Morning. Fire services want to reach fires in tall buildings where no ladder goes. I want us to build a six-rotor drone that carries a dry powder extinguisher and blows the powder through a lance into a window. They buy by public tender, so expect a fixed specification and crews who do their own repairs: tank swapped at the scene without tools in two minutes, a broken outer arm changed with ordinary hand tools. Plan on 500 aircraft a year.

The tender class is 1,900 mm across the motors. Payload is 20 kg, of which 12 kg is powder, driven by nitrogen at 12 bar because that is what the brigades' filling stations give. The nozzle must work at least 2.5 m ahead of the rotor tips. It has to hover 21 minutes with the tank full, on 45.6 V packs, since the crews own those chargers. Take-off mass stays under 65 kg. Ready to load, lance included and standing on its own feet, it must fit a van bay 2.2 m long, 1.25 m wide and 1.1 m high. The pilot needs a zoom camera that looks straight down, 45° up and 130° to either side, and a distance reading to the wall ahead. Outdoor use, -10 to 45 °C, IP43.

The tender price leaves us about €14,000 for parts and assembly, so be careful with anything exotic. We have our own lathes, mills, printers, sheet-metal and welding bays. Our regular suppliers mould, cast, forge, extrude and form plastics, and there are people for rubber, springs, wire, coatings and circuit boards. Nobody we use lays up composites to drawing.

# The design

**What the rotors must lift**

The limit of 65 kg is 638 N, or 106 N a rotor. Six motors on a 1,900 mm circle stand 950 mm apart, so 34-inch propellers (864 mm) leave 86 mm between tips. I set 165 N peak thrust a rotor: 990 N in all, 1.55 times the heaviest permitted aircraft.

The load cases are 165 N up at each motor, a 3 g landing with the 20 kg payload, and the tank's pressure. The tank works at 12 bar, reaches 13.8 at 60 °C, and is proved at 21.

**Getting 2.8 m of rotors into a van**

Spread out, the rotors sweep 2 × (950 + 432) = 2,764 mm, against a 1.25 m bay. Plug-off arms would break six 40 A connections at every call-out. Folding arms keep their leads whole.

They fold down, on a pin 29 mm under the tube's axis. Lift then presses the joint's end faces together. With the pin on top, 165 N × 542 mm = 89 N m would fall on the latch, or 1.5 kN over 58 mm. As built, the hook on top carries only the arm's weight on the ground: 8.5 N m / 0.058 m = 147 N, or 440 N in a 3 g landing. Its 5° wedge locks itself and takes up wear. Disc springs squeeze two friction washers, which I expect to give 6 N m to slow the falling arm and keep it folded.

The arms are bought 40 × 37 mm carbon tubes. At the root's mouth, 165 N × 672 mm = 111 N m on 1,683 mm³ gives 66 MPa, where even a quasi-isotropic carbon laminate bears some 300. The rivets sit at the sides, near the neutral axis. Each root stands between two plates 56 mm apart, and ribs tie its four bosses into a box.

**A lance longer than the van**

A fixed lance with its tail where mine is would be 3.9 m long. One slide would still leave about 2.1 m closed and 2.4 m of aircraft in the bay. Two slides of 1,360 mm close to 1,610 mm and open to 4,330 mm. The tubes are 22, 18 and 14 mm carbon.

Each stage is held by a nut that squeezes a rubber sleeve onto it, against a discharge push I estimate at 150 N. A blocked nozzle would make it 1.2 MPa × 314 mm² = 377 N. Fully out, the bonded stop rings take that; partway, the sleeves' grip must still be measured. The tank fills the middle, so the lance hangs 220 mm to the left, seen from the front. The jet will therefore turn the nose, and the flight controller must hold it; the jet's thrust has to be measured and set against the rotors' yaw torque.

**A squat steel tank**

Twelve kilograms of powder at about 0.9 kg/l fill 13 l. The tank holds about 18.5 l, which leaves room for gas. An upright tank 200 mm across would be some 617 mm tall and lift the mast past 1.3 m. A lying cylinder would drain worse. So the tank is 348 mm across and 246 mm high between its heads.

A wound composite vessel would save mass, but the €14,000 doesn't allow it. Two spun S355 shells of 2.28 mm, welded over a backing ring, do the job. With the wall thinned a tenth, the knuckle at proof sees 2.1 × 380 × 1.39 / (2 × 2.05) = 270 MPa, against a yield of 355. A disc bursts at 19 bar, within 5%.

The price of this shape is a shallow floor, on which some powder may stay. Trial discharges must show how much, and whether the floor needs a cone.

For the swap, the tank's headed spigot slides onto two ledges. A ball lock pin shuts the slot and a star knob clamps the head. A quick coupler frees the hose, and the valve's M8 plug comes off by hand.

The tank hangs from two 12 mm square 6061 rails. With 98 N a rail, the moment is 49 N × 136.5 mm = 6.7 N m. On the 192 mm³ left beside a tapped hole that is 35 MPa, or 105 at 3 g; 6061-T6 yields at about 240.

**Motors and packs**

A direct-drive outrunner needs no gearbox. At 100 rpm/V it gives 0.095 N m an ampere, so 47 A makes the rated 4.5 N m. I estimate 3.5 N m for a hover at 58 kg, which becomes 3.9 at 65 kg. I buy the stator, winding and magnet ring, and make the base, bell and shaft. Two 6001 bearings carry the shaft.

The blades are bought carbon pairs that fold back over the arms. Filled plastic would risk flutter at this span.

Six 12-cell packs of 11 Ah hold 45.6 × 66 = 3,010 Wh. At an estimated 7.2 kW, 84% of that lasts 21 minutes. Five packs, drained as deeply, would last about 19 minutes, even with 2.5 kg less to lift. Each of the six gives 26 to 27 A in the hover through its own 45 A socket.

**Body and processes**

Plates are laser-cut 7075, 2.28 mm thick. Carbon laminate would save about 0.8 kg the pair, but nobody here makes it and the cost aim rules it out. Walls are ASA, cut and bent hot. Canopy and belly housing are vacuum formed, because 500 a year suits a cheap one-sided tool.

Anything that repeats on an arm is made 3,000 times a year, which pays for die casting where the shape needs it: roots, hinge halves, motor bases, bells and controller housings. These have draft, and are machined mainly at seats, bores, threads and friction faces. Motor clamps and leg collars are sawn from extrusions. Lance fittings are turned.

**Aiming the camera**

Three hollow-shaft gimbal motors, linked by two L-shaped arms, sit ahead of the tank. A rated 0.04 N m holds a 0.25 kg camera even 16 mm off its axis, so its balance need only be rough. The wires run through the shafts and lie in grooves. A bought laser rangefinder sits behind the gimbal, in an extruded case.

The gimbal's upright axis stands 400 mm ahead of the tank's. At 290 mm a front leg would cross the level view at about 120° to either side. At the camera's height the leg is 160 mm ahead of the tank's axis and 228 mm out, so from 400 mm it appears at 90° + atan(240 / 228) = 136°, and its edge at about 134°. The reach costs 0.16 kg of rail and plate. With the 0.55 kg gimbal it adds about 1.1 N m nose-down, which moves the full aircraft's centre of mass 2 mm and puts 0.3 N more on each front rotor's 95. Whether the picture stays steady on the longer nose is to be tested.

**Leads that survive folding**

Two AWG10 leads and a throttle pair run inside each arm. Foam bungs grip them at both ends, and the slack for the fold lies between. All plug into the boards under a screwed cover in the deck. Payload cables follow a front leg. Packs and arms have no fuses of their own; I rely on each pack's protection to save mass and losses. That won't do: by the first flight, each pack's and each arm's feed on the power board needs a fuse, sized so that a shorted arm drops out before the packs trip and stop all six rotors. This costs a little mass and loss, and landing without that arm has to be tested. The opposite rotor must then idle, leaving 142 N on each of four at 58 kg. As the rotors' senses alternate, these can then turn the nose only one way without tilting the aircraft, so the controller needs a mode that gives up the heading. Still to be worked out are the ratings, against the packs' trip current and an arm's draw at peak thrust, and the room for twelve fuses on the board.

**Assembly and service**

Leg sockets and walls go on the lower plate, then six bonded root stubs drop into the walls' notches. Landing gear, payload frame, gimbal and boards follow. Outer arms come with their motors and are pinned on. Deck, tray, packs and canopy close the body; then come lance, tank and propellers.

To change an outer arm, the crew lifts out the packs and the pad under them, opens the cover, unplugs the arm's leads and pulls out their inner bung. With the hinge nut and pin removed, the leads draw out with the arm.

**Check against the brief**

- Class: met, 1,900 mm.
- Payload: met, with 12 kg of powder in a tank of about 8 kg.
- Pressure: met by calculation; every tank is proved at 21 bar.
- Nozzle: met, 2.89 m ahead of the rotor tips.
- Hover of 21 minutes: to be tested.
- 45.6 V packs: met.
- Take-off mass: my budget is 41 kg without powder, or 53 kg full. Adding up the pieces and wire gives about 58 kg full, so the budget is overrun. The 65 kg limit is still met, to be confirmed on the scales.
- Van: met, about 1.97 × 1.08 × 0.97 m with arms and blades folded.
- Camera: met, 110° down, 60° up and 150° each way, with the level view clear of the front legs to about 134° on either side. Tilted 30° down, the view meets a leg's edge at about 125°. The distance reading is provided.
- Tank swap: tool-free, met; two minutes, to be tested.
- Arm change with hand tools: every joint on the way can be undone; reaching the inner bung under the deck's edge is to be tested.
- -10 to 45 °C: to be tested. Packs at -10 °C may not give the 84% a hover needs, so a way to warm them must be found.
- IP43: met by drawing against objects over 1 mm, except at the motors, where it is missed. Bare 4 mm drains would admit such objects, so a woven mesh with 0.8 mm openings is glued over every drain, and crews must keep it clear. The 14 mm sleeve that takes the phase leads from each open motor down to its speed controller would admit them too, as would the cable grommets, the widest of which has a 19 mm bore. Silicone sealant fills them all round their leads. Protection against rain is to be tested, and so is whether the drains still run through their meshes. Each motor's 7 mm vents and 22 mm bell windows need screens, the 3 mm gap between its base and rotor must shrink below 1 mm, and its cooling needs a fresh sum, unless the buyer exempts motors; that has to be asked.
- 500 a year: the tooling suits it; the hours in our own bays are to be worked out.
- €14,000: not costed; parts and assembly must be priced before release. Steel tank, sheet plates and cast arm fittings serve it.

The model still lacks the pack and arm fuses, and the motors' screens and narrower gaps.

design.py (build123d, millimetres) builds the pieces and their assembly, and ends with product, the parts list, where each made piece names the folder of its shop programs. Its other words: bodies: what moves as one, the first standing still; joins: how the copies of a body hold; joints: a tree, each at 0 in the pose drawn; stops: copies that meet at the end of a range; springs: their two ends; order: each copy with the way it comes from, and how far; show: about six seconds of the product at work; slings: cloth or cord fast to two bodies; limbs: a latch, tab or flap that bends as part of its piece; carries: the load of its use; yearly: how many are made in a year; spec: the ratings, loads, sizes and flows of such a product; drives: what moves each axis; tools: tool points with their payload; balances: it walks, flies, swims or balances; harnesses: wires and cables with their ends, holds and runs, cut to length; tolerances: datums, sizes and fits that matter, by piece. Part 1 of 4:

FILE: design.py
"""Fire-fighting hexacopter, 1,900 mm class, with a dry powder tank and a telescopic lance. The nose points to -y."""
import functools
import math
from collections import namedtuple

from build123d import *


Drilling = namedtuple("Drilling", "at way d depth kind", defaults=["through"])  # kind: through, ream, tap (blind) or tap through
PITCH = {2.5: 0.45, 3: 0.5, 4: 0.7, 5: 0.8, 6: 1, 8: 1.25, 10: 1}  # coarse threads, and M10 x 1 for the ports
CLEAR = {3: 3.4, 4: 4.5, 5: 5.5}
CLINCH_HOLE = 4.2  # for M3 clinch nuts and standoffs
RIGHT, LEFT, BACK, FRONT, UP, DOWN = (1, 0, 0), (-1, 0, 0), (0, 1, 0), (0, -1, 0), (0, 0, 1), (0, 0, -1)
SIDES = (1, -1)
DRAFT = 1.5  # degrees, on die castings
CORE_SLOPE = 0.012  # draft of long cores and sleeves, a side
BOND = 0.2  # glue line in the tube sockets, on the diameter
LEAD_IN = 0.5


def sin(degrees):
    return math.sin(math.radians(degrees))


def cos(degrees):
    return math.cos(math.radians(degrees))


def corners(x, y):
    return [(x, y), (-x, y), (-x, -y), (x, -y)]


def circle_of(radius, count, start=0):
    return [(radius * cos(start + 360 * k / count), radius * sin(start + 360 * k / count)) for k in range(count)]


def all_round(quarter):
    """A whole outline from its first quarter, which runs from the x axis toward the y axis."""
    half = quarter + [(-x, y, *r) for x, y, *r in reversed(quarter)]
    return half + [(x, -y, *r) for x, y, *r in reversed(half)]


# ---- Arms. Stations run along an arm, with the motor at MOTOR_R; heights are from the tube's axis.
MOTOR_R, ARM_Z = 950, 715
CORNER_HEADING = 65  # the four corner arms leave the body's corners, so they aren't radial
HEADINGS = [0, CORNER_HEADING, 180 - CORNER_HEADING, 180, 180 + CORNER_HEADING, 360 - CORNER_HEADING]
ARMS = [Pos(x, y, ARM_Z) * Rot(0, 0, turn) * Pos(-MOTOR_R, 0, 0) for (x, y), turn in zip(circle_of(MOTOR_R, 6), HEADINGS)]
TUBE_D, TUBE_WALL, SLEEVE_D, ARM_END = 40, 1.5, 46, 1000
SOCKET_D = TUBE_D + BOND
RIVET_HOLE, SMALL_RIVET_HOLE = 4.1, 3.1
BAY = 56  # between the two plates of the body

ROOT_START, ROOT_STEP, ROOT_END, ROOT_SOCKET = 132, 190, 278, 50
ROOT_NECK_D, ROOT_WAY_D, ROOT_RIVET = 41, 37, 257
ROOT_BOSSES = [(x, s * 26) for x in (140, 180) for s in SIDES]
ROOT_BOSS_D, ROOT_RIB = 8.8, 3.5  # ribs across and along the arm tie the bosses into a box, which takes the arm's moment to the plates
ROOT_LUG, ROOT_LUG_X = (12, 4, 30), 268  # under the mouth: long, thick, and how far down
ROOT_HOLES = [Drilling((x - ROOT_END, y, s * BAY / 2), (0, 0, -s), 4, 11, "tap") for x, y in ROOT_BOSSES for s in SIDES]
ROOT_HOLES += [Drilling((ROOT_RIVET - ROOT_END, s * SLEEVE_D / 2, 0), (0, -s, 0), RIVET_HOLE, 5) for s in SIDES]

HINGE_X, HINGE_PIN_Z, KNUCKLE_R, HINGE_PIN_D = 408, -29, 9.5, 8
FORK_L, TONGUE_L, HINGE_WEB, HINGE_WAY_D, WAY_LIP, WAY_EDGE_R = 58, 72, 15, 30, 4, 2  # the leads slide over the way's rounded edge
FORK_W, FORK_GAP, FORK_WEB, TONGUE_W, TONGUE_GAP = 38, 25, 5, 22, 8
FORK_GAP_TOP, FORK_GAP_DEEP, FORK_GAP_R, FORK_PLAY = -18, KNUCKLE_R + 0.2, 3.5, 0.3
TONGUE_STOCK, TONGUE_FACE_TOP, KNUCKLE_RAMP = 0.6, -20.6, 26
TONGUE_TIE = 4  # a wall under the pin joins the tongue's two ears, and bears the disc springs' squeeze
FORK_RIVET, TONGUE_RIVET = -43, 55
FOLD = 91
BUSH_D, BUSH_L, BUSH_SUNK = 10, 6, 0.2
BUSH_PRESS, DOWEL_PRESS = 0.06, 0.02
# Friction pivot. Two nested disc springs draw the pin's collar through one lug with 1.9 kN, and so squeeze the tongue, which has a friction washer bonded to each side.
# Their 6 N m take up the fall of the arm, whose weight has 8.5 N m, and keep it folded. A rib holds the pin's head against turning
DRAG_D, DRAG_T, PIN_COLLAR_D, PIN_FLATS, PIN_HEAD = 15, (FORK_GAP - TONGUE_W) / 2, 11, 13, (-4, -0.6)
DISC, DISC_CONE, WASHER_T, KEY_RIB = (16, 8.2, 0.9), 0.1, 1.6, (-12, 5)  # DIN 2093 A 16, as pressed
PIN_R, PIN_COLLAR_R, PIN_NECK_R, PIN_SHOULDER, PIN_THREAD = (HINGE_PIN_D - 0.04) / 2, (PIN_COLLAR_D - 0.04) / 2, 3.6, (FORK_W - FORK_GAP) / 2, (FORK_W + 2.5, FORK_W + 14)
HINGE_PIN = [(0, PIN_HEAD[1]), (PIN_COLLAR_R, PIN_HEAD[1]), (PIN_COLLAR_R, PIN_SHOULDER), (PIN_R, PIN_SHOULDER), (PIN_R, FORK_W + 0.5), (PIN_NECK_R, FORK_W + 1), (PIN_NECK_R, PIN_THREAD[0]),
             (HINGE_PIN_D / 2, PIN_THREAD[0]), (HINGE_PIN_D / 2, PIN_THREAD[1]), (0, PIN_THREAD[1])]
LATCH_X, LATCH_Z, LATCH_PIN_D, LATCH_T, LATCH_LIFT = 8, 29, 4, 4.76, 20  # the hook's pivot and its catch stand either side of the joint
CHEEK_W, CHEEK_GAP, CHEEK_TOP, CHEEK_L = 16, 5.2, 35, 18
SPRING_X, SPRING_SEAT, SPRING_D, SPRING_WIRE, SPRING_FITTED, SPRING_FREE = -23, 21.5, 8, 0.8, 13, 18
SPRING_POCKET_D, HOOK_SEAT = 8.5, SPRING_SEAT + SPRING_FITTED
HOOK = [(11.8, 25.5), (17.5, 33, 1), (15.5, 38, 2), (-12, 38, 10), (-24, 39.5, 15), (-35, 46, 15), (-47, 48, 1.2), (-47, 44.5, 1.2), (-36.5, 42, 12), (-28, HOOK_SEAT),
        (-24.2, HOOK_SEAT), (-24.2, 32), (-21.8, 32), (-21.8, HOOK_SEAT), (-18, HOOK_SEAT), (-18, 26.1), (-10, 24.4, 6)]
HOOK_THROAT = [(-3, 22), (14, 22), (14, 33.5), (4.5, 33.5, 3)]
HOOK_THROW = 1.4  # the hook's face is an arc about a point this far under its pivot: a self-locking wedge of 5 degrees that draws the joint shut
FORK_HOLES = [*[Drilling((0, y, HINGE_PIN_Z), BACK, d, PIN_SHOULDER + 1, "ream") for y, d in ((-FORK_W / 2, PIN_COLLAR_D), (FORK_GAP / 2, HINGE_PIN_D))],
              Drilling((-LATCH_X, -CHEEK_W / 2, LATCH_Z), BACK, LATCH_PIN_D - DOWEL_PRESS, CHEEK_W, "ream"),
              *[Drilling((FORK_RIVET, s * SLEEVE_D / 2, 0), (0, -s, 0), RIVET_HOLE, 5) for s in SIDES]]
TONGUE_HOLES = [Drilling((0, -TONGUE_W / 2, HINGE_PIN_Z), BACK, BUSH_D, TONGUE_W, "ream"), Drilling((LATCH_X, -CHEEK_W / 2, LATCH_Z), BACK, LATCH_PIN_D - DOWEL_PRESS, CHEEK_W, "ream"),
                *[Drilling((TONGUE_RIVET, s * SLEEVE_D / 2, 0), (0, -s, 0), RIVET_HOLE, 5) for s in SIDES]]
# Two slit foam bungs grip each arm's braided leads; the slack for the fold lies between them
ROOT_BUNG_D, TIP_BUNG_D, BUNG_T, BUNG_HOLE, BUNG_HOLE_Z, BUNG_SLIT, BUNG_STATIONS = 35.6, 37.6, 8, 9, -6, 2, (140, 880)

# ---- Motor mount, about the motor's axis
CLAMP_FROM, CLAMP_TO, CLAMP_D, CLAMP_BORE = -44, ARM_END - MOTOR_R, 44, TUBE_D + 0.1
SADDLE_W, SADDLE_TOP, SADDLE_T = 56, 23, 3
EAR_W, EAR_BOTTOM, EAR_SCREW_Z, SLIT = 14, -33, -27.5, 2
EAR_GAPS, EAR_SCREWS, CLAMP_RIVETS = [(-13, -5), (26, 40)], (-28, 10), (-4, 13)
LEAD_SLOT_X, LEAD_SLOT_L, LEAD_SLOT_W, SLOT_LINER = -2, 44, 16, (16, 26)
TIP_DRAIN_X, TIP_DRAIN_D = 33, 4  # rain that gets past the sealed phase leads leaves by the tube's floor and the clamp's slit
BOX_SCREWS = corners(35, 25)
CLAMP_HOLES = [Drilling((x, s * CLAMP_D / 2, 0), (0, -s, 0), RIVET_HOLE, 4) for x in CLAMP_RIVETS for s in SIDES]
CLAMP_HOLES += [h for x in EAR_SCREWS for h in (Drilling((x, -EAR_W / 2, EAR_SCREW_Z), BACK, CLEAR[4], (EAR_W - SLIT) / 2), Drilling((x, EAR_W / 2, EAR_SCREW_Z), FRONT, 4, (EAR_W - SLIT) / 2, "tap through"))]
SADDLE_HOLES = [Drilling((x, y, SADDLE_TOP), DOWN, CLEAR[3], SADDLE_T) for x, y in BOX_SCREWS]
BOX_FROM, BOX_TO, BOX_H, BOX_R, BOX_WALL, BOX_ROOF, FLOOR_T = -88, 44, 24.5, 6, 2, 3.5, 1.52
HUMP_TO, HUMP_H = -55, 31  # over the controller's capacitors
BOX_Z = SADDLE_TOP + FLOOR_T
MOTOR_Z = BOX_Z + BOX_H
MOTOR_SCREWS = corners(16, 16)
PHASE_X, PHASE_HOLE_D = 29.5, 16
BOX_HOLES = [Drilling((x, y, 0), UP, 3, 7, "tap") for x, y in BOX_SCREWS] + [Drilling((x, y, BOX_H), DOWN, CLEAR[4], BOX_ROOF) for x, y in MOTOR_SCREWS]
ESC_FROM, ESC_TO, ESC_W = -83, -34, 38

# ---- Motor 9616, from the underside of its base
BELL_D, STATOR_D, STACK, STATOR_Z, SLOTS, MAGNETS = 104, 96, 16, 12, 36, 42
AIR_GAP, MAGNET_T, MAGNET_W, TOOTH_W, YOKE_R = 0.4, 2, 6, 3.2, 37
RING_Z, RING_GROOVE, WINDING_Z, BELL_Z, BELL_TOP = 5, (7.5, 9.5), 9.4, 32, 43.5
RING_BORE_R = STATOR_D / 2 + AIR_GAP + MAGNET_T
SHAFT_D, BEARING_D, BEARING_W, BEARING_Z = 12, 28, 8, (6, 24)  # bearings 6001, sealed, clearance C3
# The outer rings are lightly pressed, with retaining compound, as their seats grow when hot. The shaft slides into the inner rings, and its retainer clamps them.
BEARING_SEAT_R, JOURNAL_R = (BEARING_D - 0.02) / 2, (SHAFT_D - 0.02) / 2
BASE_T, STATOR_SEAT_D, BASE_BOSS_H = 3, 34, 8.5
BASE_VENTS, BASE_VENT_D = circle_of(42.5, 24, 7.5), 7
BASE_CAST = [(13.5, 0), (48.5, 0), (48.4, BASE_T), (19, BASE_T), (18.7, STATOR_Z), (18.6, 12.6), (18, 12.6), (17.7, 33), (13.5, 33), (13.1, 24.3), (11.9, 24.3), (11.6, 19), (11.9, 13.5), (12.9, 13.5)]
BASE = [(14.5, 0), (48, 0), (48, BASE_T), (19, BASE_T), (18.7, STATOR_Z), (17, STATOR_Z), (17, 31.5), (16.5, BELL_Z), (14.5, BELL_Z),
        (BEARING_SEAT_R, 31.5), (BEARING_SEAT_R, 23.8), (12.5, 23.8), (12.5, 14), (BEARING_SEAT_R, 14), (BEARING_SEAT_R, LEAD_IN)]
BASE_HOLES = [Drilling((x, y, 0), UP, 4, BASE_BOSS_H, "tap through") for x, y in MOTOR_SCREWS]
BELL_CAST = [(5, 31.2), (8.3, 31.2), (8.8, 39.5, 1), (17.5, 39.5), (47.2, 36.5, 1), (47.6, 28.7), (51, 28.7), (52.8, 31.2), (52.6, 38.5), (48, 39.5), (18, 42.5), (17.9, 44), (5.6, 44)]
BELL_TURNED = [(6, BELL_Z), (47, BELL_Z), (47, 29.5), (49.85, 29.5), (50.35, 30), (50.35, BELL_Z), (52, BELL_Z), (52, BELL_TOP), (6.5, BELL_TOP), (6, BELL_TOP - LEAD_IN)]
BELL_WINDOWS, BELL_WINDOW_D = circle_of(32, 6), 22
HUB_SCREWS, BELL_BOSS_H = circle_of(13, 4, 45), 7.5
BELL_HOLES = [Drilling((x, y, BELL_TOP), DOWN, 4, BELL_BOSS_H, "tap through") for x, y in HUB_SCREWS]
PILOT_D, SHAFT_PRESS = 15, 0.04
SHAFT = [(0, 6.3), (5.5, 6.3), (JOURNAL_R, 6.8), (JOURNAL_R, BELL_Z), (6 + SHAFT_PRESS / 2, BELL_Z + 1), (6 + SHAFT_PRESS / 2, BELL_TOP), (PILOT_D / 2, BELL_TOP), (PILOT_D / 2, 46), (7, 46.5), (0, 46.5)]
SHAFT_HOLE = Drilling((0, 0, SHAFT[0][1]), UP, 4, 10, "tap")
SPACER_D, RETAINER_D, RETAINER_T = 16, 16, 1.5

# ---- Propeller 34 x 11.2 inch, folding
BLADE_PIVOT, HUB_T, HUB_GAP, HUB_W, HUB_END_R, BLOCK_L = 30, 3.42, 6, 35, 12, 29
SHANK_W, SHANK_T, SHANK_L, BLADE_SLEEVE_D, BLADE_LAND, BLADE_FOLD = 30, 5.4, 22, 8, 0.8, 91
ROTOR_TURNS = [92.5, 90, 90, 87.5, 92, 88]
# From the pivot: station, leading edge (y, z), trailing edge (y, z), thickness over and under the chord
BLADE = [(SHANK_L, 14, 0, -14, 0, 2.2, 2.2), (35, 15, 0.8, -20, -2.6, 2.7, 1.6), (50, 17, 2, -33, -8, 3.2, 0.8), (70, 19.5, 3, -48, -15, 3.3, 0.4),
         (95, 22, 4, -57, -19, 3.2, 0.2), (140, 24, 4.5, -57, -17.5, 2.9, 0.2), (200, 23, 4.5, -52, -11.5, 2.5, 0.2), (260, 20, 4.5, -45, -6.3, 2.1, 0.2),
         (320, 16, 4.5, -36, -2.4, 1.7, 0.2), (365, 13, 4.5, -27, 0, 1.3, 0.2), (390, 10, 4.5, -15, 1.8, 0.9, 0.2), (402, 7, 4.4, -3, 3.3, 0.5, 0.2)]
CAP = [(0, 10), (9, 10), (11, 14), (17, 14), (19.6, 11.5), (20, 1.5), (20, 0), (18.4, 0), (18.3, -10), (16.9, -10), (16.7, 11.5), (12.5, 11.5), (10.5, 7.5), (0, 7.5)]

# ---- Body
PLATE_T, DECK_T, WALL_T, WALL_BEND_R = 2.28, 2.28, 3, 3
BAY_FLOOR, BAY_ROOF = ARM_Z - BAY / 2, ARM_Z + BAY / 2
BELLY_Z, DECK_TOP = BAY_FLOOR - PLATE_T, BAY_ROOF + DECK_T
BODY_X, BODY_Y = 198, 186  # outer faces of the walls
PLATE = all_round([(232, 52, 10), (202, 152, 10), (150, 190, 10)])
ROOT_SCREWS = [tuple((arm * Pos(x, y)).position)[:2] for arm in ARMS for x, y in ROOT_BOSSES]
FACET_X, FACET_REACH = 203.5, 34  # where the wall crosses a corner arm, and how far it runs on
FACET_MID, FACET_END = (tuple((ARMS[1] * Pos(FACET_X, y)).position)[:2] for y in (0, FACET_REACH))
WALL_X, WALL_Y = BODY_X - WALL_T / 2, BODY_Y - WALL_T / 2
WALL_KNEE = FACET_MID[1] - (WALL_X - FACET_MID[0]) * cos(CORNER_HEADING) / sin(CORNER_HEADING)
SIDE_WALL = [(FACET_END[0], -FACET_END[1]), (WALL_X, -WALL_KNEE), (WALL_X, WALL_KNEE), FACET_END]
END_WALL = [(130, 163), (126.5, WALL_Y), (-126.5, WALL_Y), (-130, 163)]
TAB_W, TAB_H, END_TAB, SIDE_TAB, TAB_SLOT = 16, 2, 52, 85, 3.4
WALL_H, WALL_HOLE_D, WALL_GROMMET = BAY - 0.3, 12.2, (12, 8, 16, 3)  # a grommet's hole, bore, flange and panel
WALL_NOTCH, ROOT_COLLAR_BORE, ROOT_COLLAR_W, ROOT_COLLAR_T = SLEEVE_D + 1, SLEEVE_D - 1, 54, 2  # the arm stubs drop into open notches, which rubber collars cover
DRAIN_X, DRAIN_W, DRAIN_H = 28, 4, 14
# Woven mesh covers every drain and keeps out what is over 1 mm; on the front wall it stands a little off the floor, so that water also runs out under it
MESH_HOLE, MESH_PITCH, MESH_T, MESH, MESH_LIFT, TIP_MESH = 0.8, 1.2, 0.8, (10, 18), 0.5, 8
HATCH = (60, 90)
BELLY_W, BELLY_L, BELLY_H, BELLY_RIM, BELLY_T = 150, 210, 11, 13, 1.9
BELLY_SCREWS = corners(68, 80)
BELLY_HOLES = [Drilling((x, y, BELLY_T), DOWN, 4, BELLY_T) for x, y in BELLY_SCREWS] + [Drilling((0, 60, BELLY_H), DOWN, 3, BELLY_T)]  # the last is a drain
GROMMET_AT, FLOOR_GROMMET, GROMMET_LIP = (88, -116), (25, 19, 31, 2), 2
AUX_AT, AUX_SIZE = (-84, 100), (12, 8)
SERVICE_OPENING, COVER_LAP, COVER_T = (180, 152, 20), 12, 1.21  # over the boards and their plugs
COVER_SCREWS = corners(45, (SERVICE_OPENING[1] + COVER_LAP) / 2) + corners((SERVICE_OPENING[0] + COVER_LAP) / 2, 38)
# The packs' XT90 sockets stand on a bridge in the bay, and look up through the deck behind the packs
INLET_Y, INLET_PITCH, INLET, INLET_FLANGE, INLET_SCREW, INLET_TAIL = 156, 41, (23, 12, 14), (39, 14, 4), 16, 6
INLETS = [((k - 2.5) * INLET_PITCH, INLET_Y) for k in range(6)]
INLET_SCREWS = [(x + s * INLET_SCREW, y) for x, y in INLETS for s in SIDES]
BRIDGE_T, BRIDGE_BEND_R, BRIDGE_H, BRIDGE_W, BRIDGE_WEB, BRIDGE_TOE = 1.52, 2, BAY - 2.2, 196, 177, 160
BRIDGE_TOP = [(BRIDGE_W / 2, 172), (124, 166, 3), (124, 144, 3)]
BRIDGE_SCREWS, BRIDGE_WINDOWS, BRIDGE_WINDOW = [(x, 166) for x in (-80, 0, 80)], (-56, 0, 56), (44, 28, 8)
BUTTON_D, BUTTON_KEY_D, BUTTON_DEEP, BUTTON_TRAVEL, BUTTON_NUT = 12, 9, 23, 1.5, (-5, -2)  # the safety button in the left wall

CANOPY_T, CANOPY_EDGE_R, CANOPY_LEAN, CANOPY_CREASE, CANOPY_H = 2, 6, 4, 56, 148
GASKET_T, GASKET_W, GASKET_OUT, GASKET_FITTED = 4.5, 9, 2, 3.3  # soft EPDM sponge, 20 kPa when squeezed by a quarter
CANOPY_Z = DECK_TOP + GASKET_FITTED
CANOPY_RIM = all_round([(197, 143), (128, BODY_Y)])
CANOPY_STEPS = [(0, 0), (CANOPY_CREASE, CANOPY_CREASE * sin(CANOPY_LEAN) / cos(CANOPY_LEAN)), (CANOPY_H + 10, 32)]  # height, and how far the wall has come in
ROOF = [(112, CANOPY_H), (230, 108)]
CHANNEL = [(24, 97), (78, 161)]
CHANNEL_FLOOR = [(138, 135), (185, 105)]  # the channel drops toward each end
BLISTER_Y, BLISTER = 90, [(213, 0), (210.5, 44), (195, 98), (160, 122)]
CANOPY_FIT_X, CANOPY_OPEN, FITTING_GAP = 94, 100, 0.2  # latches and hinges; the formed wall may come out that much thicker
CATCH_W, CATCH_T, CATCH_BEND_R, CATCH_RIVETS, CATCH_RIVET_Z = 37, 0.3, 1.5, (-11, 11), 15
CATCH = [(-CATCH_T / 2, 19), (-CATCH_T / 2, -8.2), (-3.3, -12.6), (-13.5, -12.6), (-13.5, -17.5)]  # out from the canopy's wall, and up from its rim: leaf, lead-in, finger tab
CATCH_WINDOW, CATCH_CORNER_R, TOOTH, TOOTH_OUT, DECK_NOTCH = (22, -5.6, -1.8), 2.5, 14, 2.5, 46
STAY_X, STAY_Y, STAY_UP, STAY_TURN, STAY_D, STAY_EYE_T = -184, -62, 22, 132, 2.5, 0.8  # the cord that holds the open canopy
LEAF_L, LEAF_W, LEAF_T, LEAF_KNUCKLE, LEAF_PIN, LEAF_HOLES = 40, 19, 1, 4.2, 2.2, [(s * 13, 13) for s in SIDES]
WALL_RIVETS = [(s * CANOPY_FIT_X + x, CANOPY_Z - BAY_FLOOR + (FITTING_GAP + LEAF_KNUCKLE / 2) * sin(CANOPY_LEAN) - down) for s in SIDES for x, down in LEAF_HOLES]

PACK, PACK_R = (54, 215, 97), 4  # 12 cells, 11 Ah; six stand on edge, side by side
PACK_PITCH, TRAY_X, TRAY_Y, TRAY_H, TRAY_T, TRAY_BEND_R, TRAY_RELIEF, PAD_T = 54.2, 175, 110.8, 24, 1.21, 1.5, 8, 5
LINER_W, SIDE_LINER_T, END_LINER_T = 15, 12, 3
TRAY_SCREWS = [(x, y) for x, y in ROOT_SCREWS if abs(x) < TRAY_X and abs(y) < TRAY_Y]
PACK_Z = DECK_TOP + TRAY_T + PAD_T
STRAP_Y, STRAP_W, STRAP_T, STRAP_SLOT, STRAP_SLOT_Z = 55, 25, 1.2, (28, 4), 13

MAST_AT, MAST_D, MAST_TOP, PUCK_D = (243, 38), 10, 970, 58
MAST_BORE = 8  # passes the plug of the receiver's lead
MAST_FOOT, MAST_FOOT_H, MAST_SEAT = [(-23, -15, 4), (-10, -15, 4), (8, -8, 4), (8, 8, 4), (-10, 15, 4), (-23, 15, 4)], 14, 3
MAST_SCREWS = [(-17.5, s * 9.5) for s in SIDES]
MAST_HOLES = [Drilling((x, y, MAST_FOOT_H), DOWN, 3, MAST_FOOT_H, "tap through") for x, y in MAST_SCREWS] + [Drilling((0, 0, MAST_FOOT_H), DOWN, MAST_BORE, MAST_FOOT_H)]
AERIAL_X, AERIAL_L, AERIAL_D, AERIAL_Z = 320, 188, 11, 8
AERIAL_STUD, AERIAL_STUD_D, AERIAL_FLAT, AERIAL_SCREW_Y = 8, 8, 3, -23.5  # a plain stud; a set screw on its flat holds the rod upright
BRACKET_L, BRACKET_FACE, BRACKET_TOP = 26, 28, 26
BRACKET_HOLES = [Drilling((0, -BRACKET_FACE, AERIAL_Z), BACK, AERIAL_STUD_D + 0.1, 13), Drilling((0, AERIAL_SCREW_Y, BRACKET_TOP), DOWN, 4, 15, "tap through")]

# ---- Electronics in the bay
POWER_BOARD = [(45, -66, 3), (45, 62, 3), (76, 62, 3), (76, 104, 3), (-76, 104, 3), (-76, 62, 3), (-45, 62, 3), (-45, -66, 3)]
POWER_BOARD_T, POWER_BOARD_Z, STANDOFF_L = 2, BELLY_Z + 10, 10
POWER_SCREWS = [(s * x, y) for x, y in ((39, -60), (71, 67)) for s in SIDES] + [(0, 62)]
CONTROL_BOARD, CONTROL_BOARD_T, CONTROL_MOUNT_H, CONTROL_SCREWS = (64, 84), 1.6, 15, corners(26, 20)
CONTROL_BOARD_Z = POWER_BOARD_Z + POWER_BOARD_T + CONTROL_MOUNT_H
BOARD_HOLE = 3.2
VOLTS, ARM_AMPS, PHASE_AMPS = 45.6, 40, 47  # at the motors' rated torque; a hover with the tank full takes 27 and 37 A
PACK_SOCKETS = [((k - 2.5) * 25, 89) for k in range(6)]
ARM_ROWS = [(1, 0), (1, 1), (-1, 1), (-1, 0), (-1, -1), (1, -1)]
ARM_SOCKETS, THROTTLE_SOCKETS = ([(side * x, row * y) for side, row in ARM_ROWS] for x, y in ((30, 40), (28.7, 31)))
CONVERTER_SOCKETS, SPARE_SOCKET, SENSE_SOCKET = [(s * 14, -58) for s in SIDES], (-40, 59), (-18, 62)
GNSS_PINS, RADIO_PINS = ["+5V_GNSS", "CANH", "CANL", "GND"], ["+12V_RADIO", "GND", "TX", "RX", "VIDEO_A", "VIDEO_B"]
GIMBAL_PINS, VALVE_PINS = ["+12V_GIMBAL", "GND", "CANH", "CANL", "VIDEO_A", "VIDEO_B"], ["VALVE_A", "VALVE_B"]
FINDER_PINS = ["+12V_FINDER", "GND", "CANL", "CANH"]
PAYLOAD_PINS = GIMBAL_PINS + FINDER_PINS + VALVE_PINS
SENSE_PINS, BUTTON_PINS = [*[f"AMPS{n}" for n in range(1, 7)], "VSENSE", "GND"], ["SAFETY", None, "GND"]
CONVERTER, CONVERTERS_AT = (36, 50, 15), [(20, -150), (-20, -150)]
RADIO, RADIO_AT = (52, 56, 20), (-74, -150)

# ---- Landing gear. Stations run up a leg from the skid's axis.
SPLAY, SKID_X, LEG_Y, LEG_D, SKID_D, SKID_L = 20, 374, 160, 30, 20, 632
FOOT_D, FOOT_L, FOOT_FLOOR = 46, 44, 9
SKID_Z = FOOT_D / 2
FOOT = [(0, 3), (9, 3), (10, 0), (FOOT_D / 2 - 0.5, 0, 4), (FOOT_D / 2, FOOT_L / 2), (FOOT_D / 2 - 0.5, FOOT_L, 4), (SKID_D / 2 - 0.1, FOOT_L), (SKID_D / 2 - 0.4, FOOT_FLOOR), (0, FOOT_FLOOR)]
LEG_L = (BELLY_Z - SKID_Z) / cos(SPLAY)
LEG_TOP_X = SKID_X - LEG_L * sin(SPLAY)
LEG_SOCKET_D, LEG_SOCKET_L, LEG_SOCKET_FLOOR, LEG_BOLT = 36, 60, 21, 36
LEG_FLANGE, LEG_SCREWS = (60, 39, 7), [(-23, 11), (-23, -11), (25.5, 0)]
LEG_FACE = Plane((0, 0, 0), x_dir=(-cos(SPLAY), 0, -sin(SPLAY)), z_dir=(-sin(SPLAY), 0, cos(SPLAY)))  # the socket's face that lies on the lower plate
LEG_SOCKET_HOLES = [Drilling(tuple(LEG_FACE.from_local_coords(at)), tuple(-LEG_FACE.z_dir), 4, LEG_FLANGE[2], "tap through") for at in LEG_SCREWS]
LEG_SOCKET_HOLES += [Drilling((s * LEG_SOCKET_D / 2, 0, -LEG_BOLT), (-s, 0, 0), CLEAR[5], 5) for s in SIDES]
TEE_D, TEE_L, TEE_H, TEE_FLOOR, TEE_RIVET = 27, 50, 52, 17, 36
TEE_HOLES = [Drilling((0, s * LEG_SOCKET_D / 2, TEE_RIVET), (0, -s, 0), RIVET_HOLE, 5) for s in SIDES]
COLLAR_D, COLLAR_BORE, COLLAR_L, COLLAR_EARS, COLLAR_EYE, COLLAR_REACH = 35, LEG_D + 0.1, 27, 12, 27, 35
COLLAR_HOLES = [Drilling((COLLAR_EYE, COLLAR_EARS / 2, 0), FRONT, CLEAR[5], COLLAR_EARS)]
BRACE_AT, RAIL_AT, BAR_AT = 262, 376, 568
(BRACE_X, BRACE_Z), (RAIL_X, RAIL_Z), (BAR_X, BAR_Z) = [(SKID_X - t * sin(SPLAY) - COLLAR_EYE * cos(SPLAY), SKID_Z + t * cos(SPLAY) - COLLAR_EYE * sin(SPLAY)) for t in (BRACE_AT, RAIL_AT, BAR_AT)]
RAIL_D, RAIL_BORE, RAIL_Y, PLUG_HEAD = 16, 13, LEG_Y - COLLAR_EARS / 2, 3
RAIL_PLUG = [(0, 0), (7.5, 0), (8, 0.5), (8, PLUG_HEAD), (6.4, PLUG_HEAD), (6.4, 21.5), (5.9, 22), (0, 22)]
RAIL_PLUG_HOLE = Drilling((0, 0, 0), UP, 5, 10, "tap")
EYE_T, EYE_FLAT, EYE_SHOULDER = 8, 14, 30
BRACE_END = [(0, -7), (7, -7), (8.5, -5.5), (8.5, EYE_SHOULDER), (6.4, EYE_SHOULDER), (6.4, 49.5), (5.9, 50), (0, 50)]
BRACE_END_HOLES = [Drilling((0, EYE_T / 2, 0), FRONT, CLEAR[5], EYE_T)]
BRACE_Y = -LEG_Y - (COLLAR_EARS + EYE_T) / 2

# ---- Payload frame
BAR_H, BAR_EYE_R, BAR_GUSSET = 8, 8, 26
BAR_T = 20  # fore and aft
BAR_Y = RAIL_Y - BAR_T / 2
BEAM, BEAM_X, BEAM_FROM, BEAM_TO = 12, 47, -335, 158
BEAM_TOP = BAR_Z - BAR_H / 2
BAR_HOLES = [h for s in SIDES for h in (Drilling((s * BAR_X, -BAR_T / 2, 0), BACK, CLEAR[5], BAR_T), Drilling((s * BEAM_X, 0, BAR_H / 2), DOWN, CLEAR[4], BAR_H))]
# The tank is lifted until the head of its spigot meets the hanger's roof, and pushed forward onto two ledges, which then carry it.
# A lock pin shuts the slot behind the head, and a star knob presses the head onto the ledges
SPIGOT_D, HEAD_D, HEAD_T, SLOT_W, HEAD_ROOM = 20, 39, 7.5, 20.5, 40
HANGER_ARCH, ARCH_R, LEDGE_TOP, HANGER_SHOULDER, HANGER_ROOF, HANGER_TOP = 14, 8, 19, 22, 27.5, 36.5
HANGER_W, HANGER_FRONT, LEDGE_END, HANGER_REAR, WING_T, HANGER_SCREW_Y = 49.5, -25, 33, 58, 25, 7.5
HANGER_HALF = [(HANGER_W / 2, HANGER_FRONT, 4), (HANGER_W / 2, -WING_T / 2, 6), (BEAM_X + BEAM / 2, -WING_T / 2, 2), (BEAM_X + BEAM / 2, WING_T / 2, 2), (HANGER_W / 2, WING_T / 2, 6), (HANGER_W / 2, HANGER_REAR, 12)]
HANGER = HANGER_HALF + [(-x, y, r) for x, y, r in reversed(HANGER_HALF)]
SLOT_MOUTH = [(SLOT_W / 2, 20), (22, LEDGE_END + 8), (-22, LEDGE_END + 8), (-SLOT_W / 2, 20)]
HANGER_HOLES = [Drilling((x, y, 0), UP, CLEAR[4], HANGER_SHOULDER) for x, y in corners(BEAM_X, HANGER_SCREW_Y)]
HANGER_HOLES += [Drilling((0, 0, HANGER_TOP), DOWN, 6, HANGER_TOP - HANGER_ROOF, "tap through")]
HANGER_PIN_HOLE = Drilling((HANGER_W / 2, 25, (LEDGE_TOP + HANGER_ROOF) / 2), LEFT, 8.1, HANGER_W)
LOCK_PIN_L, KNOB_D, KNOB_STUD = 50, 32, 12
CASE, CASE_Y, CASE_WALL, CASE_PLATE_T = (110, 56, 54), -188, 2, 1.52
CASE_SCREWS, CASE_GROMMET = corners(50, 22), (14, 10, 18, 1.5)
CASE_ROOM = all_round([(53, 17, 1), (42, 17, 2), (42, 25, 1)])
CASE_HOLES = [Drilling((x, s * CASE[1] / 2, z), (0, -s, 0), 3, 8, "tap") for x, z in CASE_SCREWS for s in SIDES] + [Drilling((s * BEAM_X, 0, -CASE[2] / 2), UP, 4, 10, "tap through") for s in SIDES]
FINDER_L, LENSES, FINDER_SCREWS = 53, [(-22, 6, 27), (15, 6, 8)], [(36, 8), (36, -14)]
NOSE_T, NOSE_FROM, NOSE_TO, NOSE_SCREW_Y, NOSE_HOLE_D = 2.28, -442, -176, -329, 44
NOSE_Z = BEAM_TOP - BEAM - NOSE_T
BEAM_HOLES = [Drilling((0, y, 0), DOWN, 4, BEAM, "tap through") for y in (BAR_Y, -BAR_Y, HANGER_SCREW_Y, -HANGER_SCREW_Y, NOSE_SCREW_Y)] + [Drilling((0, CASE_Y, 0), DOWN, CLEAR[4], BEAM)]

# ---- Gimbal, about the point where its three axes cross
GIMBAL_Y, GIMBAL_Z = -400, 425.5  # so far ahead that the front legs stand behind 130 degrees in the level view
DAMPERS, DAMPER_HOLE = corners(34, 30), 8
SERVO_D, SERVO_H, SERVO_CAP, SERVO_SCREWS, SERVO_BORE = 28, 20, 18.5, circle_of(9.5, 3, 60), 7
YAW_FACE, ROLL_FACE, PITCH_FACE = 64, 56, 27  # the rotors' faces
POST_L = BEAM_TOP - GIMBAL_Z - YAW_FACE - SERVO_H
LINK_W, LINK_T, GROOVE_W, GROOVE_DEEP = 15, 7, 5, 4.5
YAW_LINK, ROLL_LINK = (ROLL_FACE + SERVO_H + LINK_T, YAW_FACE), (PITCH_FACE + SERVO_H + LINK_T, ROLL_FACE)  # from each motor's axis to the outer corner
CAMERA, CAMERA_X, CAMERA_R, CAMERA_WALL, HOOD_D, HOOD_L, LENS_D = (54, 68, 58), 8, 13, 2, 44, 13, 34
CAMERA_DRAFT, SIDE_CAP_D, SIDE_HOLE_D = 1, 28, 25.2
ZOOM, ZOOM_SCREWS = (36, 62, 44), [(CAMERA_X, s * 15) for s in SIDES]
ZOOM_SOCKET = (CAMERA_X - ZOOM[0] / 2 + 2.5, 26, 9)  # JST SH, at the end of a recess in the block's side

# ---- Tank, valve and hose
TANK_D, TANK_Z, TANK_T, TANK_SKIRT, TANK_KNUCKLE, TANK_CROWN, TANK_FLAT_R, TANK_HOLE_D = 348, 393, 2.28, 45.5, 58, 380, 42, 78
BOSS_R, BOSS_PILOT_R = TANK_FLAT_R - 1, TANK_HOLE_D / 2 - 0.2  # the welded flanges cover the shells' flat middles
BACKING_D, BACKING_W, BACKING_T = TANK_D - 2 * TANK_T, 14, 1.21  # a split ring springs out inside the girth seam, centres the shells and backs the weld
CROWN_ANGLE = math.degrees(math.asin((TANK_D / 2 - TANK_KNUCKLE) / (TANK_CROWN - TANK_KNUCKLE)))
CROWN_CENTRE = math.sqrt(TANK_CROWN ** 2 - TANK_FLAT_R ** 2)
SHELL_H = CROWN_CENTRE - (TANK_CROWN - TANK_KNUCKLE) * cos(CROWN_ANGLE) + TANK_SKIRT
TANK_BOTTOM, TANK_TOP = TANK_Z - SHELL_H, TANK_Z + SHELL_H
NECK_THREAD, NECK_PITCH, NECK_L = 30, 1.5, 16  # M30 x 1.5
NECK = [(15, -NECK_L), (19.5, -NECK_L), (20, 0.5 - NECK_L), (20, -7), (BOSS_R - 0.5, -7), (BOSS_R, -6.5), (BOSS_R, 0), (BOSS_PILOT_R, 0), (BOSS_PILOT_R, 2), (15, 2)]
NECK_PORTS = [Drilling((s * 31, 0, -7), UP, 10, 9, "tap through") for s in SIDES]
HEAD_Z = BEAM_TOP + LEDGE_TOP - TANK_TOP
SPIGOT = [(0, -2), (BOSS_PILOT_R, -2), (BOSS_PILOT_R, 0), (BOSS_R, 0), (BOSS_R, 3), (HEAD_D / 2, 5), (SPIGOT_D / 2, 5), (SPIGOT_D / 2, HEAD_Z), (HEAD_D / 2, HEAD_Z),
          (HEAD_D / 2, HEAD_Z + HEAD_T - 1.5), (HEAD_D / 2 - 1.5, HEAD_Z + HEAD_T), (0, HEAD_Z + HEAD_T)]
G_HALF, G_HALF_PITCH, SEAL_T = 20.955, 1.814, 1.5  # G1/2
ADAPTER_Z = TANK_BOTTOM - NECK_L - SEAL_T
ADAPTER_L, PORT_Z, PORT_FACE = 24, -15, 15
ADAPTER_UP, ADAPTER_DOWN, ADAPTER_FLATS = (4, 19), (-28, -38), 36  # its two threads; a land before each shoulder centres the sealing ring
ADAPTER = [(6, ADAPTER_DOWN[1]), (9.3, ADAPTER_DOWN[1]), (G_HALF / 2, ADAPTER_DOWN[1] + 1.2), (G_HALF / 2, ADAPTER_DOWN[0]), (9, ADAPTER_DOWN[0]), (9, -ADAPTER_L - 1),
           (G_HALF / 2, -ADAPTER_L - 1), (G_HALF / 2, -ADAPTER_L), (PORT_FACE, -ADAPTER_L), (PORT_FACE, -6), (20, -6), (20, 0), (15, 0), (15, 1), (13.8, 1), (13.8, ADAPTER_UP[0]),
           (15, ADAPTER_UP[0]), (15, ADAPTER_UP[1] - 1), (14, ADAPTER_UP[1]), (10, ADAPTER_UP[1]), (6, 9)]
ADAPTER_HOLES = [Drilling((PORT_FACE * x, PORT_FACE * y, PORT_Z), (-x, -y, 0), 10, 8, "tap") for x, y in ((1, 0), (0, 1))]
VALVE_Z, VALVE_L, VALVE_D, BALL_Z, BALL_D, VALVE_BORE = ADAPTER_Z - ADAPTER_L - SEAL_T, 78, 28, -38, 22, 12
COUPLER_L, ELBOW_DROP, ELBOW_TURN, ELBOW_REACH = 59, 12, 122, 14
COUPLER_Z = VALVE_Z - VALVE_L
HOSE_D, HOSE_BORE, HOSE_Z, BARB_L = 16, 10, COUPLER_Z - COUPLER_L - ELBOW_DROP, 22
HOSE_WAY = [(-69, 127, 93), (-123, 274, 126), (-206, 335, 241), (-217, 295, 301)]  # bent to no less than 75

# ---- Lance. Stations run forward from the tail's shoulder.
LANCE_Y, LANCE_DROP, LANCE_L, LANCE_TRAVEL = 185, 46, 1610, 1360
LANCE_Z = RAIL_Z - LANCE_DROP
LANCE_TUBES = [(22, 6, 1470), (18, 20, 1540), (14, 54, 1590)]  # diameter, from, to; walls of 1
PISTON_L, PISTON_SPIGOT, STOP_RING_L, GLAND_L, GUIDE_L, O_RING = 14, 20, 12, 38, 15.5, 1.5
# Twist locks: each nut squeezes a rubber sleeve against a loose guide bush, and so onto the stage, which the discharge pushes out with up to 150 N.
# With the nut off its thread, the stage draws out of its gland with bush and piston, for cleaning and new seals.
GLAND_THREAD, NUT_THREAD, PACKING_L, PACKING_WALL, LOCK_SLACK = (4, 11.5), (3.5, 11), 11, 1.2, 360
LANCE_TAIL = [(4, -BARB_L), (4.8, -BARB_L), (5.2, 2 - BARB_L), *[p for z in (-16, -11, -6) for p in ((5.2, z), (4.85, z), (4.85, z + 2), (5.2, z + 2))],  # grooves under the ferrule
              (5.2, 0), (11.5, 0), (12.5, 1), (12.5, 30), (11.1, 30), (11.1, 6), (4, 6)]
NOZZLE = [(7.1, -18), (8.8, -18), (8.8, 18), (7.5, 20), (4.5, 20), (4.5, 8), (6, 0), (7.1, 0)]
LANCE_CLAMP_Y, LANCE_CLAMP_T, LANCE_CLAMP_WALL, LANCE_CLAMP_WEB, LANCE_CLAMP_SLIT = 125, 11, 3, 17, 5
LANCE_CLAMP_SCREW = -21.5
LANCE_CLAMP_EYES = [(0, RAIL_D / 2 + 0.05), (-LANCE_DROP, LANCE_TUBES[0][0] / 2 + 0.05)]
LANCE_CLAMP_HOLES = [Drilling((s * LANCE_CLAMP_WEB / 2, 0, LANCE_CLAMP_SCREW), (-s, 0, 0), d, 6, kind) for s, d, kind in ((-1, CLEAR[4], "through"), (1, 4, "tap through"))]


# ======== Features that many pieces share
CUT, KEEP = Mode.SUBTRACT, Mode.INTERSECT


def outline(points, plane=Plane.XY):
    """A sketch through (x, y), or (x, y, corner radius)."""
    if sum(a[0] * b[1] - b[0] * a[1] for a, b in zip(points, [*points[1:], points[0]])) < 0:
        points = points[::-1]
    with BuildSketch(plane) as sketch:
        Polygon(*[p[:2] for p in points], align=None)
        for x, y, radius in [p for p in points if len(p) > 2]:
            fillet(sketch.vertices().sort_by_distance((x, y, 0))[0], radius)
    return sketch.sketch


def shifted(points, by, closed=True):
    """The same line of straights, moved to its left."""
    ends = [Vector(*p[:2]) for p in points]
    ways = [(b - a).normalized() for a, b in zip(ends, ends[1:] + ends[:closed])]
    pairs = zip([ways[-1 if closed else 0], *ways], [*ways, ways[-1]])
    return [tuple(p + Vector(-u.Y - v.Y, u.X + v.X) * (by / (1 + u.dot(v))))[:2] for p, (u, v) in zip(ends, pairs)]


def bent(points, thickness, radius, plane=Plane.XY):
    """The section of a sheet that is bent along this middle line."""
    turns = [(b[0] - a[0]) * (c[1] - b[1]) - (b[1] - a[1]) * (c[0] - b[0]) for a, b, c in zip(points, points[1:], points[2:])]
    faces = []
    for side in SIDES:
        line = shifted(points, side * thickness / 2, closed=False)
        faces += [line[0], *[(*p, radius + thickness * (turn * side < 0)) for p, turn in zip(line[1:], turns)], line[-1]][::side]
    return outline(faces, plane)


def turned(profile, at=(0, 0, 0), way=UP, mode=Mode.ADD):
    """Revolves (radius, height) about an axis."""
    axis = Plane(at, z_dir=way)
    revolve(outline(profile, Plane(at, x_dir=axis.x_dir, z_dir=-axis.y_dir)), Axis(at, way), mode=mode)


def rod(d, length, at=(0, 0, 0), way=UP, mode=Mode.ADD, draft=0):
    """A round boss or hole that starts at a point, and narrows by its draft."""
    tip = d / 2 - length * sin(draft) / cos(draft)
    add(Solid.make_cone(d / 2, tip, length, Plane(at, z_dir=way)) if draft else Solid.make_cylinder(d / 2, length, Plane(at, z_dir=way)), mode=mode)


def oblong(x0, x1, y0, y1, radius=0):
    return [(x, y, radius)[:3 if radius else 2] for x, y in ((x0, y0), (x1, y0), (x1, y1), (x0, y1))]


def centred(width, length, radius=0, at=(0, 0)):
    return oblong(at[0] - width / 2, at[0] + width / 2, at[1] - length / 2, at[1] + length / 2, radius)


def prism(points, start, end, plane=Plane.XY, mode=Mode.ADD, draft=0):
    """Extrudes an outline from one level of its plane to another; with draft it narrows on the way."""
    if draft:
        less = abs(end - start) * sin(draft) / cos(draft)
        far = [(*q, *[r - less for r in p[2:]]) for p, q in zip(points, shifted(points, less))]
        loft([outline(points, plane.offset(start)), outline(far, plane.offset(end))], ruled=True, mode=mode)
    else:
        extrude(outline(points, plane.offset(start)), end - start, dir=plane.z_dir, mode=mode)


def hexagon(flats):
    return circle_of(flats / 2 / cos(30), 6)


def ring(outside, bore, start, end):
    return oblong(bore / 2, outside / 2, start, end)


def slot(length, width, at, start, end, turn=0, plane=Plane.XY, mode=CUT):
    with BuildSketch(plane.offset(start)) as sketch:
        with Locations(at):
            SlotOverall(length, width, rotation=turn)
    extrude(sketch.sketch, end - start, mode=mode)


def drill(holes):
    for hole in holes:
        rod(hole.d, hole.depth, hole.at, hole.way, CUT)
        if hole.kind == "tap":
            rod(hole.d - PITCH[hole.d], hole.depth + 3 * PITCH[hole.d], hole.at, hole.way, CUT)


def pierce(d, places, start, end, plane=Plane.XY):
    with BuildSketch(plane.offset(start)) as sketch:
        with Locations(*places):
            Circle(d / 2)
    extrude(sketch.sketch, end - start, mode=CUT)


def lathe_piece(profile, holes=()):
    with BuildPart() as piece:
        turned(profile)
        drill(holes)
    return piece.part


# ======== Arms
def cored_socket(d, depth):
    """The cast hole that is bored out to a socket: (radius, depth) at its mouth and at its floor."""
    return [(d / 2 - 0.5, 0), (d / 2 - 0.5 - CORE_SLOPE * depth, depth - 0.5)]


def bore_socket(d, depth, at, way):
    turned([(0, 0), (d / 2 + LEAD_IN, 0), (d / 2, LEAD_IN), (d / 2, depth), (0, depth)], at, way, CUT)


def arm_root_casting():
    length, step, way_r = ROOT_END - ROOT_START, ROOT_END - ROOT_STEP, ROOT_WAY_D / 2
    waist = way_r - CORE_SLOPE * (length - ROOT_SOCKET)
    with BuildPart() as root:
        turned([(0, 0), (SLEEVE_D / 2, 0), (SLEEVE_D / 2, step), (ROOT_NECK_D / 2, step + 3), (ROOT_NECK_D / 2, length), (0, length)], way=LEFT)
        for side in SIDES:
            for x, y in ROOT_BOSSES:
                rod(ROOT_BOSS_D, BAY / 2, (x - ROOT_END, y, 0), (0, 0, side), draft=0.8)
                if y > 0:
                    prism(centred(ROOT_RIB, 2 * y, at=(x - ROOT_END, 0)), 0, side * (BAY / 2 - 1), draft=DRAFT)
            for (inner, y), (outer, _) in zip(ROOT_BOSSES, ROOT_BOSSES[2:]):
                prism(oblong(inner - ROOT_END, outer - ROOT_END, y - ROOT_RIB / 2, y + ROOT_RIB / 2), 0, side * (BAY / 2 - 1), draft=DRAFT)
        prism(centred(*ROOT_LUG[:2], at=(ROOT_LUG_X - ROOT_END, 0)), -way_r, -ROOT_LUG[2], draft=DRAFT)
        turned([(0, 0), *cored_socket(SOCKET_D, ROOT_SOCKET), (way_r, ROOT_SOCKET - 0.5), (waist, length - 3), (waist + 1.5, length), (0, length)], way=LEFT, mode=CUT)
    return root.part


def make_arm_root():
    with BuildPart() as root:
        add(arm_root_casting())
        bore_socket(SOCKET_D, ROOT_SOCKET, (0, 0, 0), LEFT)
        drill(ROOT_HOLES)
    return root.part


def make_root_collar():
    with BuildPart() as collar:
        prism(centred(ROOT_COLLAR_W, WALL_H, 2), 0, ROOT_COLLAR_T)
        pierce(ROOT_COLLAR_BORE, [(0, 0)], 0, ROOT_COLLAR_T)
    return collar.part


def lead_bung(d):
    with BuildPart() as bung:
        rod(d, BUNG_T)
        pierce(BUNG_HOLE, [(0, BUNG_HOLE_Z)], 0, BUNG_T)
        prism(oblong(-BUNG_SLIT / 2, BUNG_SLIT / 2, BUNG_HOLE_Z, d), 0, BUNG_T, mode=CUT)
    return bung.part


def make_root_bung():
    return lead_bung(ROOT_BUNG_D)


def make_tip_bung():
    return lead_bung(TIP_BUNG_D)


def sleeve_radius(station):
    return SLEEVE_D / 2 - CORE_SLOPE * abs(station)

def hinge_casting(way, length, knuckle_w, pockets):
    """One half of an arm's hinge; its joint face lies on x = 0 and its sleeve runs along way."""
    lean, bottom, throat = sin(DRAFT), HINGE_PIN_Z - KNUCKLE_R, HINGE_WAY_D / 2
    with BuildPart() as knuckle:
        prism([(0, -8), (0, bottom), (way * 12, bottom + 0.2), (way * KNUCKLE_RAMP, -8)], -knuckle_w, knuckle_w, Plane.XZ)
        with BuildSketch(Plane.XZ):
            with Locations((0, HINGE_PIN_Z)):
                Circle(KNUCKLE_R)
            split(bisect_by=Plane.YZ, keep=Keep.BOTTOM if way > 0 else Keep.TOP)
        extrude(amount=knuckle_w, both=True)
        half = knuckle_w / 2
        prism([(-32, 32 * lean - half), (0, -half), (32, 32 * lean - half), (32, half - 32 * lean), (0, half), (-32, half - 32 * lean)], bottom - 1, 0, mode=KEEP)
        for start, end, width, floor in pockets:
            prism(oblong(-width / 2, width / 2, bottom + floor, 0), start, end, Plane.YZ, CUT, draft=-DRAFT)
    with BuildPart() as cheek:
        prism([(0, 18), (0, CHEEK_TOP), (way * (CHEEK_L - 4), CHEEK_TOP - 0.4, 4), (way * CHEEK_L, 18)], -CHEEK_W, 0, Plane.XZ)
        prism([(0, CHEEK_GAP / 2), (way * 20, CHEEK_GAP / 2 + 0.5), (way * 20, CHEEK_W / 2 - 0.3), (0, CHEEK_W / 2)], 0, CHEEK_TOP + 1, mode=KEEP)
    with BuildPart() as hollow:  # behind the way's lip
        turned([(0, WAY_LIP), (throat + 3, WAY_LIP, 2), (throat + 3.3, HINGE_WEB + 1), (0, HINGE_WEB + 1)], way=(way, 0, 0))
        prism([(0, 0.5 - throat), (way * 20, -throat), (way * 20, SLEEVE_D), (0, SLEEVE_D)], -SLEEVE_D, SLEEVE_D, Plane.XZ, KEEP)
    socket = [(r, length - depth) for r, depth in cored_socket(SOCKET_D, length - HINGE_WEB)]
    with BuildPart() as casting:
        turned([(0, 0), (SLEEVE_D / 2, 0), (sleeve_radius(length), length), (0, length)], way=(way, 0, 0))
        add([knuckle.part, cheek.part, cheek.part.mirror(Plane.XZ)])
        turned([(0, length), *socket, (throat + 3, HINGE_WEB + 0.5), (throat - 0.5, 0, WAY_EDGE_R), (throat + 3, 0), (throat + 3, -1), (0, -1)], way=(way, 0, 0), mode=CUT)
        add(hollow.part, mode=CUT)
    return casting.part


def fork_gap():
    return oblong(-FORK_GAP / 2 - FORK_PLAY, FORK_GAP / 2, HINGE_PIN_Z - 2 * KNUCKLE_R, FORK_GAP_TOP, FORK_GAP_R)


def fork_gap_core():
    with BuildPart() as core:
        prism([(*p, 3) for p in shifted(fork_gap(), 0.3)], KNUCKLE_R + 1, 0.4 - FORK_GAP_DEEP, Plane.YZ, draft=3)
    return core.part


def hinge_fork_casting():
    with BuildPart() as fork:
        add(hinge_casting(-1, FORK_L, FORK_W, [(-FORK_GAP_DEEP - FORK_WEB, -32, FORK_GAP, -1)]))
        add(fork_gap_core(), mode=CUT)
        for end in KEY_RIB:
            prism(oblong(PIN_HEAD[0] - FORK_W / 2, 2 - FORK_W / 2, HINGE_PIN_Z + PIN_FLATS / 2 + 0.15, HINGE_PIN_Z + KNUCKLE_R + 0.5), 0, end, Plane.YZ, draft=1)
    return fork.part


def hinge_tongue_casting():
    return hinge_casting(1, TONGUE_L, TONGUE_W + 2 * TONGUE_STOCK, [(0, end, TONGUE_GAP, TONGUE_TIE) for end in (32, -32)])


def make_hinge_fork():
    with BuildPart() as fork:
        add(hinge_fork_casting())
        bore_socket(SOCKET_D, FORK_L - HINGE_WEB, (-FORK_L, 0, 0), RIGHT)
        prism(fork_gap(), -FORK_GAP_DEEP, KNUCKLE_R + 1, Plane.YZ, CUT)  # its floor stops the folded arm
        rod(SPRING_POCKET_D, 5, (SPRING_X, 0, SPRING_SEAT), mode=CUT)
        drill(FORK_HOLES)
    return fork.part


def make_hinge_tongue():
    with BuildPart() as tongue:
        add(hinge_tongue_casting())
        bore_socket(SOCKET_D, TONGUE_L - HINGE_WEB, (TONGUE_L, 0, 0), LEFT)
        for side in SIDES:
            prism(oblong(-KNUCKLE_RAMP, KNUCKLE_RAMP, side * TONGUE_W / 2, side * FORK_W / 2), 2 * HINGE_PIN_Z, TONGUE_FACE_TOP, mode=CUT)  # flat for the friction washers
        drill(TONGUE_HOLES)
    return tongue.part


def make_hinge_pin():
    with BuildPart() as pin:
        turned(HINGE_PIN)
        prism(hexagon(PIN_FLATS), *PIN_HEAD)
    return pin.part


def hook_section():
    with BuildSketch() as throat:
        with Locations((-LATCH_X, LATCH_Z - HOOK_THROW)):
            Circle(math.hypot(2 * LATCH_X, HOOK_THROW) + LATCH_PIN_D / 2)
        add(outline(HOOK_THROAT), mode=KEEP)
        fillet(throat.vertices().group_by(Axis.Y)[-1].sort_by(Axis.X)[-1], 1)
    with BuildSketch() as section:
        add(outline(HOOK))
        add(throat.sketch, mode=CUT)
    return section.sketch


def make_latch_hook():
    with BuildPart() as hook:
        extrude(Plane.XZ * hook_section(), LATCH_T / 2, both=True)
        pierce(LATCH_PIN_D + 0.1, [(-LATCH_X, LATCH_Z)], -LATCH_T, LATCH_T, Plane.XZ)
    return hook.part


def make_latch_spring():
    return lathe_piece(ring(SPRING_D, SPRING_D - 2 * SPRING_WIRE, 0, SPRING_FITTED))


def arm_tube(start, end, rivets):
    with BuildPart() as tube:
        turned(ring(TUBE_D, TUBE_D - 2 * TUBE_WALL, 0, end - start), way=RIGHT)
        pierce(RIVET_HOLE, [(x - start, 0) for x in rivets], -TUBE_D, TUBE_D, Plane.XZ)
    return tube.part


def make_root_tube():
    return arm_tube(ROOT_END - ROOT_SOCKET, HINGE_X - HINGE_WEB, (ROOT_RIVET, HINGE_X + FORK_RIVET))


def make_side_root_tube():
    with BuildPart() as tube:
        add(make_root_tube())
        pierce(6, [(AERIAL_X - ROOT_END + ROOT_SOCKET, AERIAL_Z)], -TUBE_D, TUBE_D, Plane.XZ)  # for the antenna's lead, left or right
    return tube.part


def make_arm_tube():
    start = HINGE_X + HINGE_WEB
    with BuildPart() as tube:
        add(arm_tube(start, ARM_END, (HINGE_X + TONGUE_RIVET, *[MOTOR_R + x for x in CLAMP_RIVETS])))
        slot(LEAD_SLOT_L, LEAD_SLOT_W, (MOTOR_R + LEAD_SLOT_X - start, 0), 0, TUBE_D)
        pierce(TIP_DRAIN_D, [(MOTOR_R + TIP_DRAIN_X - start, 0)], -TUBE_D, 0)
    return tube.part


def motor_clamp_section():
    with BuildSketch() as section:
        Circle(CLAMP_D / 2)
        add(outline(oblong(-SADDLE_W / 2, SADDLE_W / 2, SADDLE_TOP - SADDLE_T, SADDLE_TOP, 0.5)))
        add(outline(oblong(-15, 15, 10, SADDLE_TOP - 1)))
        add(outline(oblong(-EAR_W / 2, EAR_W / 2, EAR_BOTTOM, 0, 2)))
        Circle(CLAMP_BORE / 2, mode=CUT)
    return section.sketch


def make_motor_clamp():
    with BuildPart() as clamp:
        extrude(Plane.YZ.offset(CLAMP_FROM) * motor_clamp_section(), CLAMP_TO - CLAMP_FROM, dir=RIGHT)
        prism(oblong(CLAMP_FROM, CLAMP_TO, -SLIT / 2, SLIT / 2), EAR_BOTTOM, 0, mode=CUT)
        for start, end in EAR_GAPS:
            prism(oblong(start, end, -EAR_W, EAR_W), EAR_BOTTOM, -CLAMP_D / 2 - 0.5, mode=CUT)
        slot(LEAD_SLOT_L, LEAD_SLOT_W, (LEAD_SLOT_X, 0), 0, SADDLE_TOP)
        drill(CLAMP_HOLES + SADDLE_HOLES)
    return clamp.part


def box_plan(end=BOX_TO, inset=0):
    return oblong(BOX_FROM + inset, end - inset, inset - SADDLE_W / 2, SADDLE_W / 2 - inset, BOX_R - inset / 2)


def make_controller_floor():
    with BuildPart() as floor:
        prism(box_plan(), 0, FLOOR_T)
        slot(LEAD_SLOT_L, LEAD_SLOT_W, (LEAD_SLOT_X, 0), 0, FLOOR_T)
        pierce(CLEAR[3], BOX_SCREWS, 0, FLOOR_T)
    return floor.part


def make_slot_liner():
    with BuildPart() as liner:
        slot(LEAD_SLOT_L, LEAD_SLOT_W, (LEAD_SLOT_X, 0), *SLOT_LINER, mode=Mode.ADD)
        slot(LEAD_SLOT_L - 2, LEAD_SLOT_W - 2, (LEAD_SLOT_X, 0), *SLOT_LINER)
    return liner.part


def controller_housing_casting():
    with BuildPart() as housing:
        prism(box_plan(), 0, BOX_H, draft=DRAFT)
        prism(box_plan(HUMP_TO, 1), BOX_H, HUMP_H, draft=10)
        prism(box_plan(inset=BOX_WALL), 0, BOX_H - BOX_ROOF, mode=CUT, draft=DRAFT)
        prism(box_plan(HUMP_TO, 3.5), BOX_H - BOX_ROOF, HUMP_H - BOX_WALL, mode=CUT, draft=5)
        for x, y in BOX_SCREWS:
            prism(centred(8, 5.5, at=(x, math.copysign(23.7, y))), 0, BOX_H - BOX_ROOF + 0.5, draft=-1)
        rod(PHASE_HOLE_D + 0.4, BOX_ROOF, (PHASE_X, 0, BOX_H - BOX_ROOF), mode=CUT, draft=3)
    return housing.part
